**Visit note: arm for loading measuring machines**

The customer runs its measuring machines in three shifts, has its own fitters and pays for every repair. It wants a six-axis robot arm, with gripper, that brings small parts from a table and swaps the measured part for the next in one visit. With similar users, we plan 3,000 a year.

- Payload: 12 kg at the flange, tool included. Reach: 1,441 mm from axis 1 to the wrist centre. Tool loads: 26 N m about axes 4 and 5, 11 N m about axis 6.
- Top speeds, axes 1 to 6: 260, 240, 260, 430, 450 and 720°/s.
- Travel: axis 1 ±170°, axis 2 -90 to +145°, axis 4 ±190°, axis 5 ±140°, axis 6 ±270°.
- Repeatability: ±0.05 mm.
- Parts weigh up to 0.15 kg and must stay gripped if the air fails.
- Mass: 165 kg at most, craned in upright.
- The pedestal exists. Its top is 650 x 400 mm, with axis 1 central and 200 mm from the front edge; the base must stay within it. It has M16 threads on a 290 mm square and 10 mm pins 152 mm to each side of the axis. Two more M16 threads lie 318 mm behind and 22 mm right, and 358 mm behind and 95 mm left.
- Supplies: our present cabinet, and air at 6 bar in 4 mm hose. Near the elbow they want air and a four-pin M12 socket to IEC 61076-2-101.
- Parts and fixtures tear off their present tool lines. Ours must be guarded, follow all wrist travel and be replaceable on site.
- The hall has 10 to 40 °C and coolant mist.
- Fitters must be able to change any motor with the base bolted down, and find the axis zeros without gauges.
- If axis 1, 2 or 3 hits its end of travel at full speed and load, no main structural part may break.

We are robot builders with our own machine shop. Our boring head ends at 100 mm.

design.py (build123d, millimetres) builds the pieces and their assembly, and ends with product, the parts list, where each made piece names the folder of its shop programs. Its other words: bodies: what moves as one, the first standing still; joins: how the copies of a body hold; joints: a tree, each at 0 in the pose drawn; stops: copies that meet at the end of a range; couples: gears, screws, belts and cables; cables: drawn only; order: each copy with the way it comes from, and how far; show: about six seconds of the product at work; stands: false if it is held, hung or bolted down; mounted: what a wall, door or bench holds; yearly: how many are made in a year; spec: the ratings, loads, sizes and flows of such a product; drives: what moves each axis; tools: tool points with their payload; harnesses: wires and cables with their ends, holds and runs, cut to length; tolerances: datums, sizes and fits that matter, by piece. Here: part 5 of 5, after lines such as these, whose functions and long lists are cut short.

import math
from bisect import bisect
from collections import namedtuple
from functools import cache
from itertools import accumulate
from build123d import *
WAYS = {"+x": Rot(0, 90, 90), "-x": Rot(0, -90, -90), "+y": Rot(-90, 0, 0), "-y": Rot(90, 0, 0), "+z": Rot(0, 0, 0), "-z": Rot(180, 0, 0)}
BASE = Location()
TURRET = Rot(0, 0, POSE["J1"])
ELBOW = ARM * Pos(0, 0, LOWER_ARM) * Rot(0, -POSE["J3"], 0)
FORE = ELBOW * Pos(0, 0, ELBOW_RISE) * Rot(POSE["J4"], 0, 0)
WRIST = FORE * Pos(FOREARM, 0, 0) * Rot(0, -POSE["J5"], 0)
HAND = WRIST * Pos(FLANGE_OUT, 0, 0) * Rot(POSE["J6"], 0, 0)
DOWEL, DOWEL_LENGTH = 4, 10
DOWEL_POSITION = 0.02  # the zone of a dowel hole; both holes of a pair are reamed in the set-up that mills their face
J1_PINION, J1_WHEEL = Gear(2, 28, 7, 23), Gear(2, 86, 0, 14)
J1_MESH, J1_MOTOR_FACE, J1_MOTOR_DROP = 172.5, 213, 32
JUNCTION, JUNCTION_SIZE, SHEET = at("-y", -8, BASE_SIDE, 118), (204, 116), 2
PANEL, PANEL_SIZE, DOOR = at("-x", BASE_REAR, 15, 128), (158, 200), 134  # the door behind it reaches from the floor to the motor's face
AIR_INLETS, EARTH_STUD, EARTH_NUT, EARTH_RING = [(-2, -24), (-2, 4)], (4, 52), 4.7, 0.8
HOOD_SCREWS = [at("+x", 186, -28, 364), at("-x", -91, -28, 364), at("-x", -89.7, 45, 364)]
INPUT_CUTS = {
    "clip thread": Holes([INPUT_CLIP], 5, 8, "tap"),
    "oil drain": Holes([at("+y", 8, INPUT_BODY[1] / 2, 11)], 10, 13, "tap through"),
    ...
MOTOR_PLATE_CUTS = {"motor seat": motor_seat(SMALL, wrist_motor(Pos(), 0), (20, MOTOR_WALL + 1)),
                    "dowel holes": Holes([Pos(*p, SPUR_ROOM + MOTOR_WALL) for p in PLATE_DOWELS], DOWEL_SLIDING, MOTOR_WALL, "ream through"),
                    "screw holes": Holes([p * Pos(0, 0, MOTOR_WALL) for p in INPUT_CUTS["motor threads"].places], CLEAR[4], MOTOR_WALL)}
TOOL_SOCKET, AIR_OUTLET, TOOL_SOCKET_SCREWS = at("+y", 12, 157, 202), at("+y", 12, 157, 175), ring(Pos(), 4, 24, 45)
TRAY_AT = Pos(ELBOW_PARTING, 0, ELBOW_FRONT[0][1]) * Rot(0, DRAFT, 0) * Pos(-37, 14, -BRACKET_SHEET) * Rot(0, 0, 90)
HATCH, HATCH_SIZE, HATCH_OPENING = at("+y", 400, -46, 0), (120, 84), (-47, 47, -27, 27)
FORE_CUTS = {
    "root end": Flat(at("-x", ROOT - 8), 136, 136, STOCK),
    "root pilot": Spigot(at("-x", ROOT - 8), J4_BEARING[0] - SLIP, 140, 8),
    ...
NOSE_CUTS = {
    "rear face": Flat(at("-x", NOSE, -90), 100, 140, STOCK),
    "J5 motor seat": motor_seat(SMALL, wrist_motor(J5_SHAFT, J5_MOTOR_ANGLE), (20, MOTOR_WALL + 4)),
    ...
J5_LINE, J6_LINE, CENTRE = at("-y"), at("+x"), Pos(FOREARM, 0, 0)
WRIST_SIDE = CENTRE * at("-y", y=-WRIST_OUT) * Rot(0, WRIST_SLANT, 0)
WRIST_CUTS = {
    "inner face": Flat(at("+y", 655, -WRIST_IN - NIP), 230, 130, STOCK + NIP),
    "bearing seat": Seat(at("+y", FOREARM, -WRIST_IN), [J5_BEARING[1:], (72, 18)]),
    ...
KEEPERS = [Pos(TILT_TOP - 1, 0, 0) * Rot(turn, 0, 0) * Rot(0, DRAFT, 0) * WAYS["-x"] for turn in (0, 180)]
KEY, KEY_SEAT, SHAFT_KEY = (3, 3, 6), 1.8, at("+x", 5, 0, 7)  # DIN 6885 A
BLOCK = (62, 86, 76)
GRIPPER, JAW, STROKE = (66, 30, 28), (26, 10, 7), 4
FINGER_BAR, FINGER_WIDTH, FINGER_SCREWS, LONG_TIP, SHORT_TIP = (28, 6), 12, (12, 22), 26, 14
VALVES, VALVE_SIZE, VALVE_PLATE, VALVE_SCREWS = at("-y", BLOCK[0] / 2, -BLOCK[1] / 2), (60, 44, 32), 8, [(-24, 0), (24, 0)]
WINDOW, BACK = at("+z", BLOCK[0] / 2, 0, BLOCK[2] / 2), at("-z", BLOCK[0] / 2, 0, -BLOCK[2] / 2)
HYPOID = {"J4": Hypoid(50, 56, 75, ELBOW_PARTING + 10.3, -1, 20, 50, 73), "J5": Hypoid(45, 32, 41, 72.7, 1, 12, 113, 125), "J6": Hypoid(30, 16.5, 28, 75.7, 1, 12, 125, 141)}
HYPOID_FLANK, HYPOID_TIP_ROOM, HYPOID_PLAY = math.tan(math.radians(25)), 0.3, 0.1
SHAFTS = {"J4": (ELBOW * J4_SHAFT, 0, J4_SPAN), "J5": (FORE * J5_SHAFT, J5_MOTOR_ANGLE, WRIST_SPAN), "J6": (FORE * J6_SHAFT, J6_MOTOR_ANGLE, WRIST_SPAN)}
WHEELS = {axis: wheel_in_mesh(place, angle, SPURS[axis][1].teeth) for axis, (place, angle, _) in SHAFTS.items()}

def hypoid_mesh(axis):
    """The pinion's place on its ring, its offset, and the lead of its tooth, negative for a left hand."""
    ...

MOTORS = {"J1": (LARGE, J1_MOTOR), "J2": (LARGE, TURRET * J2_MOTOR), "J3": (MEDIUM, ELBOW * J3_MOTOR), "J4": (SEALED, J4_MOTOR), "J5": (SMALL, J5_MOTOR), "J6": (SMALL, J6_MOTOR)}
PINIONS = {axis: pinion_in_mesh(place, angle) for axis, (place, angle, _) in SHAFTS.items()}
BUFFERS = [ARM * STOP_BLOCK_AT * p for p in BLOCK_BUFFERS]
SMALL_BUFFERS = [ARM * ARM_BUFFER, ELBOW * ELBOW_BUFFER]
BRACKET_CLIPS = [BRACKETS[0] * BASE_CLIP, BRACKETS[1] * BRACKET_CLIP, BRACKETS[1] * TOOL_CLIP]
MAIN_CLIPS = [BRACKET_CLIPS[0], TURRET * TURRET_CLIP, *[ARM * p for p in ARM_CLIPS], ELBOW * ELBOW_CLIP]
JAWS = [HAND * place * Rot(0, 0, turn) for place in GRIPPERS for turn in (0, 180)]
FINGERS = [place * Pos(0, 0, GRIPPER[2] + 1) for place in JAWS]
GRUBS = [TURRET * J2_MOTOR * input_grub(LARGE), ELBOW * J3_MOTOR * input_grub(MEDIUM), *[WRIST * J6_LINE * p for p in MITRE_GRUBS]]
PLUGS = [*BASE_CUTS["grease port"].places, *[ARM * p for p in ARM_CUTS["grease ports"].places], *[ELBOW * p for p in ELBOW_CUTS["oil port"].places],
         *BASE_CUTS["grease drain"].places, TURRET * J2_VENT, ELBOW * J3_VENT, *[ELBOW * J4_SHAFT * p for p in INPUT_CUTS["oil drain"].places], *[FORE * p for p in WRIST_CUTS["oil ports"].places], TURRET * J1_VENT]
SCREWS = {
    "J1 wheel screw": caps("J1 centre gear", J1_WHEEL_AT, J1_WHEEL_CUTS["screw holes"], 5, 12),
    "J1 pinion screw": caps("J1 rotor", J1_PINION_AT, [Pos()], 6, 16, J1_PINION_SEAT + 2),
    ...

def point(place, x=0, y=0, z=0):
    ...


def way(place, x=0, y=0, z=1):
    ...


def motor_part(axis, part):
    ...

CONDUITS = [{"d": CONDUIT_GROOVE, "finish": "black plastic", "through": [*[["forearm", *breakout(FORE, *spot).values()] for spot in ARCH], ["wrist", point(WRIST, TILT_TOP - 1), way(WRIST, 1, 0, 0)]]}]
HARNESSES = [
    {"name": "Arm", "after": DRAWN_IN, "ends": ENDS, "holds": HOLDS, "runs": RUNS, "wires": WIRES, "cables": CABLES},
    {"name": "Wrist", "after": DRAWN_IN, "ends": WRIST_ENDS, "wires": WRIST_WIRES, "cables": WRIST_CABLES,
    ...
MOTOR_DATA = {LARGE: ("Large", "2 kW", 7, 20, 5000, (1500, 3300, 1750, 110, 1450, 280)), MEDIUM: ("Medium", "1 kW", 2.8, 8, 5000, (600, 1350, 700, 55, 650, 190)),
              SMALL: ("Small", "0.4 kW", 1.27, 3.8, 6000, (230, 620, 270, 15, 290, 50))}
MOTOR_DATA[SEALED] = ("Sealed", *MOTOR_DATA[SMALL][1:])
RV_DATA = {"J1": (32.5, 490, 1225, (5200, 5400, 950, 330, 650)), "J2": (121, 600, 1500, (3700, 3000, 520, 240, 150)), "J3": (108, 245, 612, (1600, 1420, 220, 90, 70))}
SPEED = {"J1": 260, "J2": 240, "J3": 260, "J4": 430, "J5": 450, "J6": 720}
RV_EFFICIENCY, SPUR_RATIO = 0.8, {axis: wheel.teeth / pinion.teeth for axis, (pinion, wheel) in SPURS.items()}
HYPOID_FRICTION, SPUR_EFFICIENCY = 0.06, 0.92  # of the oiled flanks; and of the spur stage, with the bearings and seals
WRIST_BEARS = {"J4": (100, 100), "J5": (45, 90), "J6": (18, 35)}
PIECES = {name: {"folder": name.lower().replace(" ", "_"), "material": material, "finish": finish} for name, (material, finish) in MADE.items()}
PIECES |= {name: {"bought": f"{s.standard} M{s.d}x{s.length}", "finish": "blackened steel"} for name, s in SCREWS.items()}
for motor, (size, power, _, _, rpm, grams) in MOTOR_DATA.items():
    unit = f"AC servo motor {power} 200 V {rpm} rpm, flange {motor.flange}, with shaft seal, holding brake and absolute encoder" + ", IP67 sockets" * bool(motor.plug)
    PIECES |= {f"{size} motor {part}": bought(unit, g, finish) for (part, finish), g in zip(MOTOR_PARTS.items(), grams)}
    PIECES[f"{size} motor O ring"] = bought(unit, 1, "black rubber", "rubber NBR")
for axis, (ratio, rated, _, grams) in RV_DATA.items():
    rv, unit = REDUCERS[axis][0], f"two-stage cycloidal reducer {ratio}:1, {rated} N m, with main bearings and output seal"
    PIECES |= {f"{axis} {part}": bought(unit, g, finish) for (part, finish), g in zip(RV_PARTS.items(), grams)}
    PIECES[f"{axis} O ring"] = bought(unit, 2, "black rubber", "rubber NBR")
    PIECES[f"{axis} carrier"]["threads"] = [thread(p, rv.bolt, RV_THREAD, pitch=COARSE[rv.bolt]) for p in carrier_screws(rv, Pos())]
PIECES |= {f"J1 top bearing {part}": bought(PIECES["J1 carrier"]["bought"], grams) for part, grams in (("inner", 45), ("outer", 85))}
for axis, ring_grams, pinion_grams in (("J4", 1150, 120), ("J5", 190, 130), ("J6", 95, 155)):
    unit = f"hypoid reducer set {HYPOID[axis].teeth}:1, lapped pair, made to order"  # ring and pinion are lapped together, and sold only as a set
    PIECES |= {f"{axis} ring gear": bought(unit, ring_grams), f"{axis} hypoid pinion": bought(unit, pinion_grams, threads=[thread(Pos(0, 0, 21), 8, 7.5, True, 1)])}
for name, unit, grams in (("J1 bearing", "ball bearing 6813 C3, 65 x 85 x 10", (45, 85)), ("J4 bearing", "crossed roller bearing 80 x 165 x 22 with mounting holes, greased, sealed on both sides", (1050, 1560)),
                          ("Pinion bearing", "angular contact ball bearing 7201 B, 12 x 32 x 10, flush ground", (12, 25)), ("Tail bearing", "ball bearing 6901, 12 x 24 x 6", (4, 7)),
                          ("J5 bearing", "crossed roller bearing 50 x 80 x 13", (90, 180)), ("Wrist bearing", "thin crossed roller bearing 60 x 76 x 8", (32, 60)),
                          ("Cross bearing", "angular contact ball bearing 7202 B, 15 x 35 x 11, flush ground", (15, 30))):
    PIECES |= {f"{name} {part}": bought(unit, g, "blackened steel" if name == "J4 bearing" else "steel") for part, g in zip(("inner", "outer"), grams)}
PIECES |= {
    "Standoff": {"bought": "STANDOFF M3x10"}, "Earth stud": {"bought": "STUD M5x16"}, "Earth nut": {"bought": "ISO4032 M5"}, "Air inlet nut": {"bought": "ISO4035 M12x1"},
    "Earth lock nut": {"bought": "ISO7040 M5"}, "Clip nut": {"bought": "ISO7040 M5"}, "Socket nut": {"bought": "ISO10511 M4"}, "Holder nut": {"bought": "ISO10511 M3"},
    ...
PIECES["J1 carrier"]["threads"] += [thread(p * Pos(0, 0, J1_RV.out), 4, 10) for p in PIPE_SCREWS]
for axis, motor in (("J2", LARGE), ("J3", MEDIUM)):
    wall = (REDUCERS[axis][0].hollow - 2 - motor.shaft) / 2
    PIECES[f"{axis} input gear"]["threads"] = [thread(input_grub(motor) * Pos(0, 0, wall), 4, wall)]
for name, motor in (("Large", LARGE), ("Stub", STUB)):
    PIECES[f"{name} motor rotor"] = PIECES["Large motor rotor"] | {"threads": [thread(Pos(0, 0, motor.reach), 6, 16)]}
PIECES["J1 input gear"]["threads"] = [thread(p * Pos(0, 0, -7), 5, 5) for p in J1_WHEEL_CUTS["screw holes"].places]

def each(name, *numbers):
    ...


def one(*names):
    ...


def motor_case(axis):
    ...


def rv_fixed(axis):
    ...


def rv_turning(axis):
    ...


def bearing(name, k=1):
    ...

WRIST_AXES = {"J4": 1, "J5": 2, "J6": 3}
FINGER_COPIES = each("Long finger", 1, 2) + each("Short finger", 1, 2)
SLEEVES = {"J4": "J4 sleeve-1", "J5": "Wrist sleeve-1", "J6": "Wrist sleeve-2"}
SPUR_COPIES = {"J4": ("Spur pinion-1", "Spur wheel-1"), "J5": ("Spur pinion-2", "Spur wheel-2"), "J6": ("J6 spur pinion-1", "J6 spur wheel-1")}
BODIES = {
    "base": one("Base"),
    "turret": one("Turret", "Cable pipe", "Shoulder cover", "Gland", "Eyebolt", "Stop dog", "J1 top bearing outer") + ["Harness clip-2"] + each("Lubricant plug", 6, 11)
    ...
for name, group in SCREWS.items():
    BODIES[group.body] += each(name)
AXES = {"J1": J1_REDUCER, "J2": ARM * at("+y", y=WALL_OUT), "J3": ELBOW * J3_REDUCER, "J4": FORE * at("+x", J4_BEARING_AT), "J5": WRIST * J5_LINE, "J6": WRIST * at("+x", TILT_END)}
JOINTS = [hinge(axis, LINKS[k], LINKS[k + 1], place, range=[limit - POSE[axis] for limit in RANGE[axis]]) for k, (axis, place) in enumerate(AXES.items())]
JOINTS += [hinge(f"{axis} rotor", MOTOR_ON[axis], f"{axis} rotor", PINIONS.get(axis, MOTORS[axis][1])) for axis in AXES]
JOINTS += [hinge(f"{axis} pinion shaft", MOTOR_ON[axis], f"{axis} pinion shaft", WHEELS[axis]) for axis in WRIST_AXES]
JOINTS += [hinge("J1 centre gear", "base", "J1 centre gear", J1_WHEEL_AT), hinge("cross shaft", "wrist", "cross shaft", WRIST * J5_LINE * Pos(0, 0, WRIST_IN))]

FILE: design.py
JOINTS += [{"name": f"jaw {jaw}", "type": "slide", "on": "flange", "moves": f"jaw {jaw}", "at": point(place), "axis": way(place, 1, 0, 0), "range": [0, STROKE]} for jaw, place in zip("ABCD", FINGERS)]


def couple(follows, drive, ratio, follower, driver, **more):
    return {"follows": follows, "drive": drive, "ratio": ratio, "between": [follower, driver], **more}


COUPLES = [
    couple("J1 centre gear", "J1", RV_DATA["J1"][0], "J1 input gear-1", "J1 crank-1", unit=True),
    couple("J1 rotor", "J1 centre gear", -J1_WHEEL.teeth / J1_PINION.teeth, "J1 pinion-1", "J1 wheel-1"),
    couple("J2 rotor", "J2", -RV_DATA["J2"][0], "J2 input gear-1", "J2 crank-1", unit=True),
    couple("J3 rotor", "J3", -RV_DATA["J3"][0], "J3 input gear-1", "J3 crank-1", unit=True),
    couple("cross shaft", "J6", -1, "Bevel pinion-1", "Bevel ring-1"),
    # The J6 pinion shaft also turns when J5 tilts, and the controller makes up for that; a couple has one driver only
    *[couple(f"{axis} pinion shaft", "cross shaft" if axis == "J6" else axis, HYPOID[axis].way * HYPOID[axis].teeth, f"{axis} hypoid pinion-1", f"{axis} ring gear-1", unit=True) for axis in WRIST_AXES],
    *[couple(f"{axis} rotor", f"{axis} pinion shaft", -SPUR_RATIO[axis], *SPUR_COPIES[axis]) for axis in WRIST_AXES],
    couple("jaw B", "jaw A", 1, "Gripper jaw-2", "Gripper jaw-1", unit=True),
    couple("jaw D", "jaw C", 1, "Gripper jaw-4", "Gripper jaw-3", unit=True),
]


def hypoid_efficiency(axis):
    """A pinion with one tooth slides as a worm does, and loses about half."""
    lead = abs(hypoid_mesh(axis)[2])
    slope = lead / (math.pi * (HYPOID[axis].core + 2 * HYPOID_TIP_ROOM + lead / 2))
    return slope / (slope + HYPOID_FRICTION * math.hypot(1, HYPOID_FLANK))


def drive(axis):
    """What the motor gives through its gears, or what these bear, whichever is less."""
    if axis in RV_DATA:
        gain, bears = RV_DATA[axis][0] * (J1_WHEEL.teeth / J1_PINION.teeth if axis == "J1" else 1) * RV_EFFICIENCY, RV_DATA[axis][1:3]
    else:
        gain, bears = HYPOID[axis].teeth * SPUR_RATIO[axis] * SPUR_EFFICIENCY * hypoid_efficiency(axis), WRIST_BEARS[axis]
    rated, peak = (min(int(torque * gain), most) for torque, most in zip(MOTOR_DATA[MOTORS[axis][0]][2:4], bears))
    return {"joint": axis, "by": motor_part(axis, "stator") + motor_part(axis, "rotor"), "rated": rated, "peak": peak, "speed": SPEED[axis], "brake": True, **({"with": "J5"} if axis == "J6" else {})}


DRIVES = [drive(axis) for axis in AXES]
DRIVES += [{"joint": f"jaw {jaw}", "by": [f"Gripper body-{k}", f"Gripper jaw-{2 * k - 1}"], "rated": 120, "peak": 120, "speed": 100} for k, jaw in ((1, "A"), (2, "C"))]


# ---------------------------------------------------------------- order of assembly
def put(copies, place=None, travel=250):
    """A step; the copies come in against the place's z, or along it if travel is negative."""
    step = {"put": [copies] if isinstance(copies, str) else copies}
    return step if place is None else step | {"from": way(place, 0, 0, math.copysign(1, travel)), "travel": abs(travel)}


def fasten(name, travel=300):
    return put(each(name), SCREWS[name].places[0], travel)


def aside(name, place, travel, *steps):
    """A group that is built on the bench and then fitted as one."""
    return [{"group": name, "steps": list(steps)}, put(f"@{name}", place, travel)]


def j1_motor():
    """It slides in through the door, and is lifted into mesh."""
    group, fit = aside("J1 motor", None, 0, put(whole_motor("J1")), put("J1 pinion-1", BASE), put("J1 pinion washer-1", BASE), fasten("J1 pinion screw"))
    return group, fit | {"path": [[0, 0, -J1_MOTOR_DROP], [-260, 0, 0]]}


def whole_motor(axis):
    return motor_case(axis) + motor_part(axis, "rotor")


def pinion_shaft(axis, spacer):
    """It is built up on the bench, and screwed into mesh with its ring."""
    k, place = WRIST_AXES[axis], SHAFTS[axis][0]
    group, fit = aside(f"{axis} shaft", place, 200, put(f"{axis} hypoid pinion-1"), put(f"Pinion shim-{k}", place), *[put(bearing("Pinion bearing", n), place) for n in (2 * k - 1, 2 * k)],
                       put(SLEEVES[axis], place), put(spacer, place), put(bearing("Tail bearing", k), place), put(f"Key-{k}", WHEELS[axis] * SHAFT_KEY, 30))
    return group, fit | {"lead": hypoid_mesh(axis)[2], "at": point(place)}


def buffer(copy, screw_copy, place):
    return put(copy, place, 40), put(screw_copy, place, 300)


def geared_motor(axis):
    place, (_, gear, screw) = MOTORS[axis][1], BODIES[f"{axis} rotor"]
    keyed = put(whole_motor(axis)), put(gear, place, 60), put(screw, PINIONS.get(axis, place) * WAYS["-x"], 80)
    return aside(f"{axis} motor", place, -200 if axis in PINIONS else -400, *keyed) + [fasten(f"{axis} motor screw")]


UP, SHOULDER_OUT, AHEAD, J5_OUT, J6_OUT, J4_IN = BASE, TURRET * WAYS["-y"], FORE * WAYS["+x"], WRIST * J5_LINE, WRIST * J6_LINE, SHAFTS["J4"][0]
ORDER = [
    put("Base-1"),
    put("J1 seal-1", UP),
    *aside("centre gear", UP, 200, put("J1 input gear-1"), put("J1 wheel-1", UP, -80), fasten("J1 wheel screw"), put(bearing("J1 bearing"), UP, -80)),
    put("Base bracket-1", UP, -250), fasten("Base bracket screw"), *j1_motor(), fasten("J1 motor screw", 150),
    put(rv_fixed("J1") + rv_turning("J1") + bearing("J1 top bearing"), UP), fasten("J1 case screw"), put("Lubricant plug-1", PLUGS[0]),
    put("Cable pipe-1", UP), fasten("Pipe screw"),
    *aside("turret", UP, 250, put("Turret-1"), put("Stop dog-1", UP, -80), fasten("Dog screw")), fasten("J1 carrier screw"),
    put("Eyebolt-1", UP),
    put(rv_fixed("J2") + rv_turning("J2"), SHOULDER_OUT), fasten("J2 case screw"),
    *geared_motor("J2"),
    *aside("arm", SHOULDER_OUT, 250, put("Lower arm-1"), put("Stop block-1", SHOULDER_OUT, -120), fasten("Stop block screw"),
           *[step for k, p in enumerate(BUFFERS, 1) for step in buffer(f"Stop buffer-{k}", f"Stop buffer screw-{k}", p)], *buffer("Elbow buffer-1", "Arm buffer screw-1", SMALL_BUFFERS[0])),
    put("Shoulder ring-1", SHOULDER_OUT), fasten("J2 carrier screw"),
    *aside("elbow", SHOULDER_OUT, -350, put("Elbow housing-1"), put(rv_fixed("J3") + rv_turning("J3"), SHOULDER_OUT), fasten("J3 case screw"),
           put("Lubricant plug-4", PLUGS[3]), *buffer("Elbow buffer-2", "Elbow buffer screw-1", SMALL_BUFFERS[1]),
           put("J4 front seal-1", AHEAD), put(bearing("J4 bearing"), AHEAD), fasten("J4 bearing screw")),
    put("Elbow ring-1", SHOULDER_OUT), fasten("J3 carrier screw"), put(each("Lubricant plug", 2, 3), SHOULDER_OUT),
    put("J4 spindle-1", AHEAD, -300), put("Forearm-1", AHEAD), fasten("Forearm screw"), put("J4 shim-1", AHEAD, -300), put("J4 ring gear-1", AHEAD, -300), fasten("J4 ring screw"),
    *aside("partition", AHEAD, -250, put("Partition-1"), put("J4 rear seal-1", AHEAD)), fasten("Partition screw"),
    put("Input housing-1", J4_IN), fasten("Input housing screw"), *pinion_shaft("J4", "J4 spacer-1"), put("Retainer-1", J4_IN), fasten("J4 retainer screw"), put("Spur wheel-1", J4_IN), put("Shaft nut-1", J4_IN),
    put(each("Dowel", 2, 3), J4_IN), put("Motor plate-1", J4_IN), fasten("Motor plate screw"), *geared_motor("J4"),
    *geared_motor("J3"), put("Motor guard-1", ELBOW * TRAY_AT, -60), fasten("Guard screw", 100),
    put("Conduit cuff-1", AHEAD), put(each("Dowel", 4, 5), AHEAD),
    *aside("wrist", AHEAD, 250, put("Wrist housing-1"), put(bearing("J5 bearing"), J5_OUT, -100),
           *aside("J5 seal", J5_OUT, -100, put("Seal ring-1"), put("Wrist seal-1", J5_OUT, -50)), fasten("J5 seal ring screw"),
           *aside("hub", J5_OUT, -150, put("J5 hub-1"), put(bearing("Cross bearing"), J5_OUT, -60), put("Cross sleeve-1", J5_OUT), put(bearing("Cross bearing", 2), J5_OUT)),
           put("J5 shim-1", J5_OUT), put("J5 bearing shim-1", J5_OUT), put("J5 ring gear-1", J5_OUT), fasten("J5 ring screw"),
           *aside("cross shaft", J5_OUT, -150, put("Cross shaft-1"), put("Bevel pinion-1", J5_OUT), put("Cross shim-1", J5_OUT)),
           put("Cross shim-2", J5_OUT), put("J6 ring gear-1", J5_OUT), put("Cross shaft washer-1", J5_OUT), fasten("Cross shaft screw"),
           *pinion_shaft("J5", "Wrist spacer-1"), *pinion_shaft("J6", "Wrist spacer-2"), put(each("Retainer", 2, 3), AHEAD, -100), fasten("Wrist retainer screw"),
           put(["Spur wheel-2", "J6 spur wheel-1"], AHEAD, -100), put(each("Shaft nut", 2, 3), AHEAD, -100),
           *aside("tilting head", J5_OUT, -200, put("Tilting housing-1"), put("Passage seal-1", J6_OUT),
                  *aside("flange", J6_OUT, 150, put("Flange-1"), *aside("J6 seal", J6_OUT, -100, put("Seal ring-2"), put("Wrist seal-2", J6_OUT)),
                         put(bearing("Wrist bearing"), J6_OUT, -100), put("Bevel shim-1", J6_OUT, -100), put("Bevel ring-1", J6_OUT, -100), *[put(f"Set screw-{k}", GRUBS[k - 1], 30) for k in (3, 4)],
                         put("Dowel-1", J6_OUT)), fasten("J6 seal ring screw")),
           fasten("Hub screw"), put("Wrist gasket-1", FORE * WRIST_SIDE), put("Wrist cover-1", FORE * WRIST_SIDE), fasten("Wrist cover screw"),
           put(each("Dowel", 6, 7), AHEAD, -100), put("Gear case-1", AHEAD, -100), fasten("Wrist screw"), *geared_motor("J5"), *geared_motor("J6")),
    fasten("Gear case screw"),
    *[put(copies, WRIST * p, 100) for k, p in enumerate(KEEPERS, 1) for copies in (f"Conduit keeper-{k}", each("Keeper screw", 2 * k - 1, 2 * k))],
    *aside("block", J6_OUT, 150, put("Gripper block-1"), put("Line bush-1", J6_OUT, -60)), fasten("Flange screw", 150), put("Valve plate-1", HAND * VALVES),
    *aside("tool board", HAND * BACK, 150, put("Back plate-1"), put(each("Standoff", 5, 6), HAND * BACK), put("Tool board-1", HAND), fasten("Tool board screw")), fasten("Back plate screw", 150),
    # The harnesses are drawn in here, and then clamped at their marks; J4's two clips are closed behind the elbow, and go in on their bracket.
    put("Harness clip-1", MAIN_CLIPS[0], 60), fasten("Base clip screw"), put("Clip nut-1", MAIN_CLIPS[0], -20), put("Harness clip-2", UP), fasten("Turret clip screw"), put("Gland-1", SHOULDER_OUT),
    put(each("Harness clip", 3, 4, 5), MAIN_CLIPS[2]), put(each("Guard spacer", 1, 2, 3), MAIN_CLIPS[2]), put("Line guard-1", MAIN_CLIPS[2]), fasten("Arm clip screw"), put("Harness clip-6", AHEAD), fasten("Elbow clip screw"), put("Motor clip-1", AHEAD, 40), fasten("Motor clip screw"),
    *aside("J4 clamp", AHEAD, -150, put("Clamp bracket-1"), put(["Wrist clip-1", "Motor clip-2"], BRACKET_CLIPS[1]), fasten("J4 clip screw"), put(each("Clip nut", 2, 3), BRACKET_CLIPS[1], -20)),
    fasten("Elbow bracket screw"), put("Wrist clip-2", FORE * HATCH), fasten("Forearm clip screw"),
    *aside("junction", JUNCTION, 200, put("Junction plate-1"), put(each("Standoff", 1, 2, 3, 4), JUNCTION), put("Encoder board-1", JUNCTION, -60), fasten("Encoder board screw"),
           put("Battery holder-1", JUNCTION), fasten("Holder screw"), put(each("Holder nut", 1, 2), JUNCTION, -20)), fasten("Junction plate screw"),
    *aside("panel", PANEL, 250, put("Connector plate-1"), put("Earth stud-1", PANEL), put("Earth nut-1", PANEL, -60), put("Earth lock nut-1", PANEL, -60),
           put(one("Base socket", "Socket insert", "Power insert"), PANEL), fasten("Socket screw"), put(each("Socket nut", 1, 2, 3, 4), PANEL, -20),
           put(each("Air inlet", 1, 2), PANEL), put(each("Air inlet nut", 1, 2), PANEL, -60)), fasten("Panel screw"),
    put(one("Tool socket", "Air outlet"), SHOULDER_OUT, -100), fasten("Tool socket screw"), put("Valve block-1", HAND * VALVES), fasten("Valve screw"),
    put(one("Gripper body", "Gripper throttle") + each("Gripper jaw", 1, 2), JAWS[0]), fasten("Lower gripper screw"),
    put("Gripper spacer-1", JAWS[2]), put(["Gripper body-2"] + each("Gripper throttle", 2, 3) + each("Gripper jaw", 3, 4), JAWS[2]), fasten("Side gripper screw"),
    *[step for k, jaw in enumerate("ABCD") for step in (put(FINGER_COPIES[k], JAWS[k]), fasten(f"Finger screw {jaw}"))],
    *[put(f"Lubricant plug-{k}", PLUGS[k - 1], 20) for k in range(5, len(PLUGS) + 1)],
    *[put(f"Cell-{k}", JUNCTION) for k in (1, 2, 3, 4)], put("Battery cover-1", JUNCTION), fasten("Battery cover screw"),
    *aside("hood", UP, 260, put("Shoulder cover-1"), *[put(f"Cover collar-{k}", TURRET * p, 30) for k, p in enumerate(HOOD_SCREWS, 1)]),
    fasten("Front cover screw"), fasten("Rear cover screw"), put("Elbow gasket-1", AHEAD, -200), put("Elbow cover-1", AHEAD, -200), fasten("Elbow cover screw"),
    put("Forearm gasket-1", FORE * HATCH), put("Forearm cover-1", FORE * HATCH), fasten("Forearm cover screw"), put("Window-1", HAND), put("Window frame-1", HAND), fasten("Window screw"),
    put("Locating plate-1", PANEL, 100),
]

SHOW = [
    {"move": {"J1": 50, "J2": 45, "J3": 25, "J5": 20, "J6": 90, "jaw A": STROKE}, "seconds": 1.3},
    {"move": {"J2": 58, "J3": 18, "J5": 40}, "seconds": 0.6},
    {"move": {"jaw A": 0}, "seconds": 0.3},
    {"move": {"J2": 20, "J3": 15, "J5": 5}, "seconds": 0.7},
    {"move": {"J1": 175, "J2": 35, "J3": 30, "J4": 90, "J5": 45, "J6": -180, "jaw C": STROKE}, "seconds": 1.5},
    {"move": {"jaw A": STROKE, "jaw C": 0}, "seconds": 0.3},
    {"move": dict.fromkeys([*AXES, "jaw A"], 0), "seconds": 1.5},
]


def dowelled(places):
    """A piece's dowel holes, held to their places from the first one and from its face."""
    return {"general": "ISO 2768-mK", "datums": [point(places[0], y=DOWEL), point(places[0], z=-DOWEL / 2)],
            "features": [{"at": point(p, z=-DOWEL / 2), "size": "H7", "position": DOWEL_POSITION} for p in places]}


DOWELLED = {"Input housing": INPUT_CUTS, "Motor plate": MOTOR_PLATE_CUTS, "Forearm": FORE_CUTS, "Gear case": NOSE_CUTS, "Wrist housing": WRIST_CUTS}

product = {
    "name": "Six-axis hollow-wrist handling robot, 12 kg, with twin gripper",
    "yearly": 3000,
    "pieces": PIECES,
    "bodies": BODIES,
    "joins": [
        *[[f"Standoff-{k}", "Junction plate-1" if k < 5 else "Back plate-1", "press"] for k in range(1, 7)], ["Earth stud-1", "Connector plate-1", "press"],
        ["J1 seal-1", "Base-1", "press"], ["J4 front seal-1", "Elbow housing-1", "press"], ["J4 rear seal-1", "Partition-1", "press"], ["Passage seal-1", "Tilting housing-1", "press"],
        *[[f"Wrist seal-{k}", f"Seal ring-{k}", "press"] for k in (1, 2)], ["Line bush-1", "Gripper block-1", "press"], ["Conduit cuff-1", "Forearm-1", "press"],
        *[[f"Dowel-{k}", seat, "press"] for k, seat in enumerate(one("Flange", *2 * ["Input housing"], *2 * ["Forearm"], *2 * ["Wrist housing"]), 1)],
        ["J5 bearing inner-1", "J5 hub-1", "press"], ["Wrist bearing inner-1", "Flange-1", "press"], *[[gear, "Cross shaft-1", "press"] for gear in one("Bevel pinion", "J6 ring gear")],
        ["Bevel ring-1", "Flange-1", "press"],  # the ring goes on warm, and is held against shim and bearing while it shrinks tight
        ["J1 bearing inner-1", "J1 input gear-1", "press"], *[[f"Cross bearing outer-{k}", "J5 hub-1", "press"] for k in (1, 2)],
        *[[copy, f"{axis} hypoid pinion-1", "press"] for axis, k in WRIST_AXES.items() for copy in each("Pinion bearing inner", 2 * k - 1, 2 * k) + each("Tail bearing inner", k)],
        *[[collar, "Shoulder cover-1", "press"] for collar in each("Cover collar", 1, 2, 3)],
        *[[f"Cell-{k}", "Battery holder-1", "snap"] for k in (1, 2, 3, 4)],
    ],
    "tolerances": {name: dowelled(cuts["dowel holes"].places) for name, cuts in DOWELLED.items()},
    "joints": JOINTS,
    "stops": [stop for k, jaw in ((1, "A"), (2, "C")) for stop in ({"joint": f"jaw {jaw}", "at": 0, "between": FINGER_COPIES[2 * k - 2:2 * k]},
                                                                   {"joint": f"jaw {jaw}", "at": STROKE, "between": [f"Gripper jaw-{2 * k - 1}", f"Gripper body-{k}"]})],
    "couples": COUPLES,
    "drives": DRIVES,
    "tools": [{"on": "Flange-1", "at": point(HAND, BLOCK[0] + GRIPPER[2] + LONG_TIP), "payload_kg": 12}],
    "cables": CONDUITS,  # the soft conduit that guards the tool lines between forearm and wrist; without its ribs
    "harnesses": HARNESSES,
    "order": ORDER,
    "show": SHOW,
    "stands": False,
    "mounted": one("Base", "Locating plate"),  # the anchor bolts and the two locating pins belong to the pedestal
    "spec": {"grams": 145000 + 2300 + 1400 + 250,
             "flows": [{"of": "air", "bar": 6, "in": point(PANEL, *AIR_INLETS[0], 12), "out": point(ELBOW * AIR_OUTLET, z=12), "bore": 2.5}]},
}
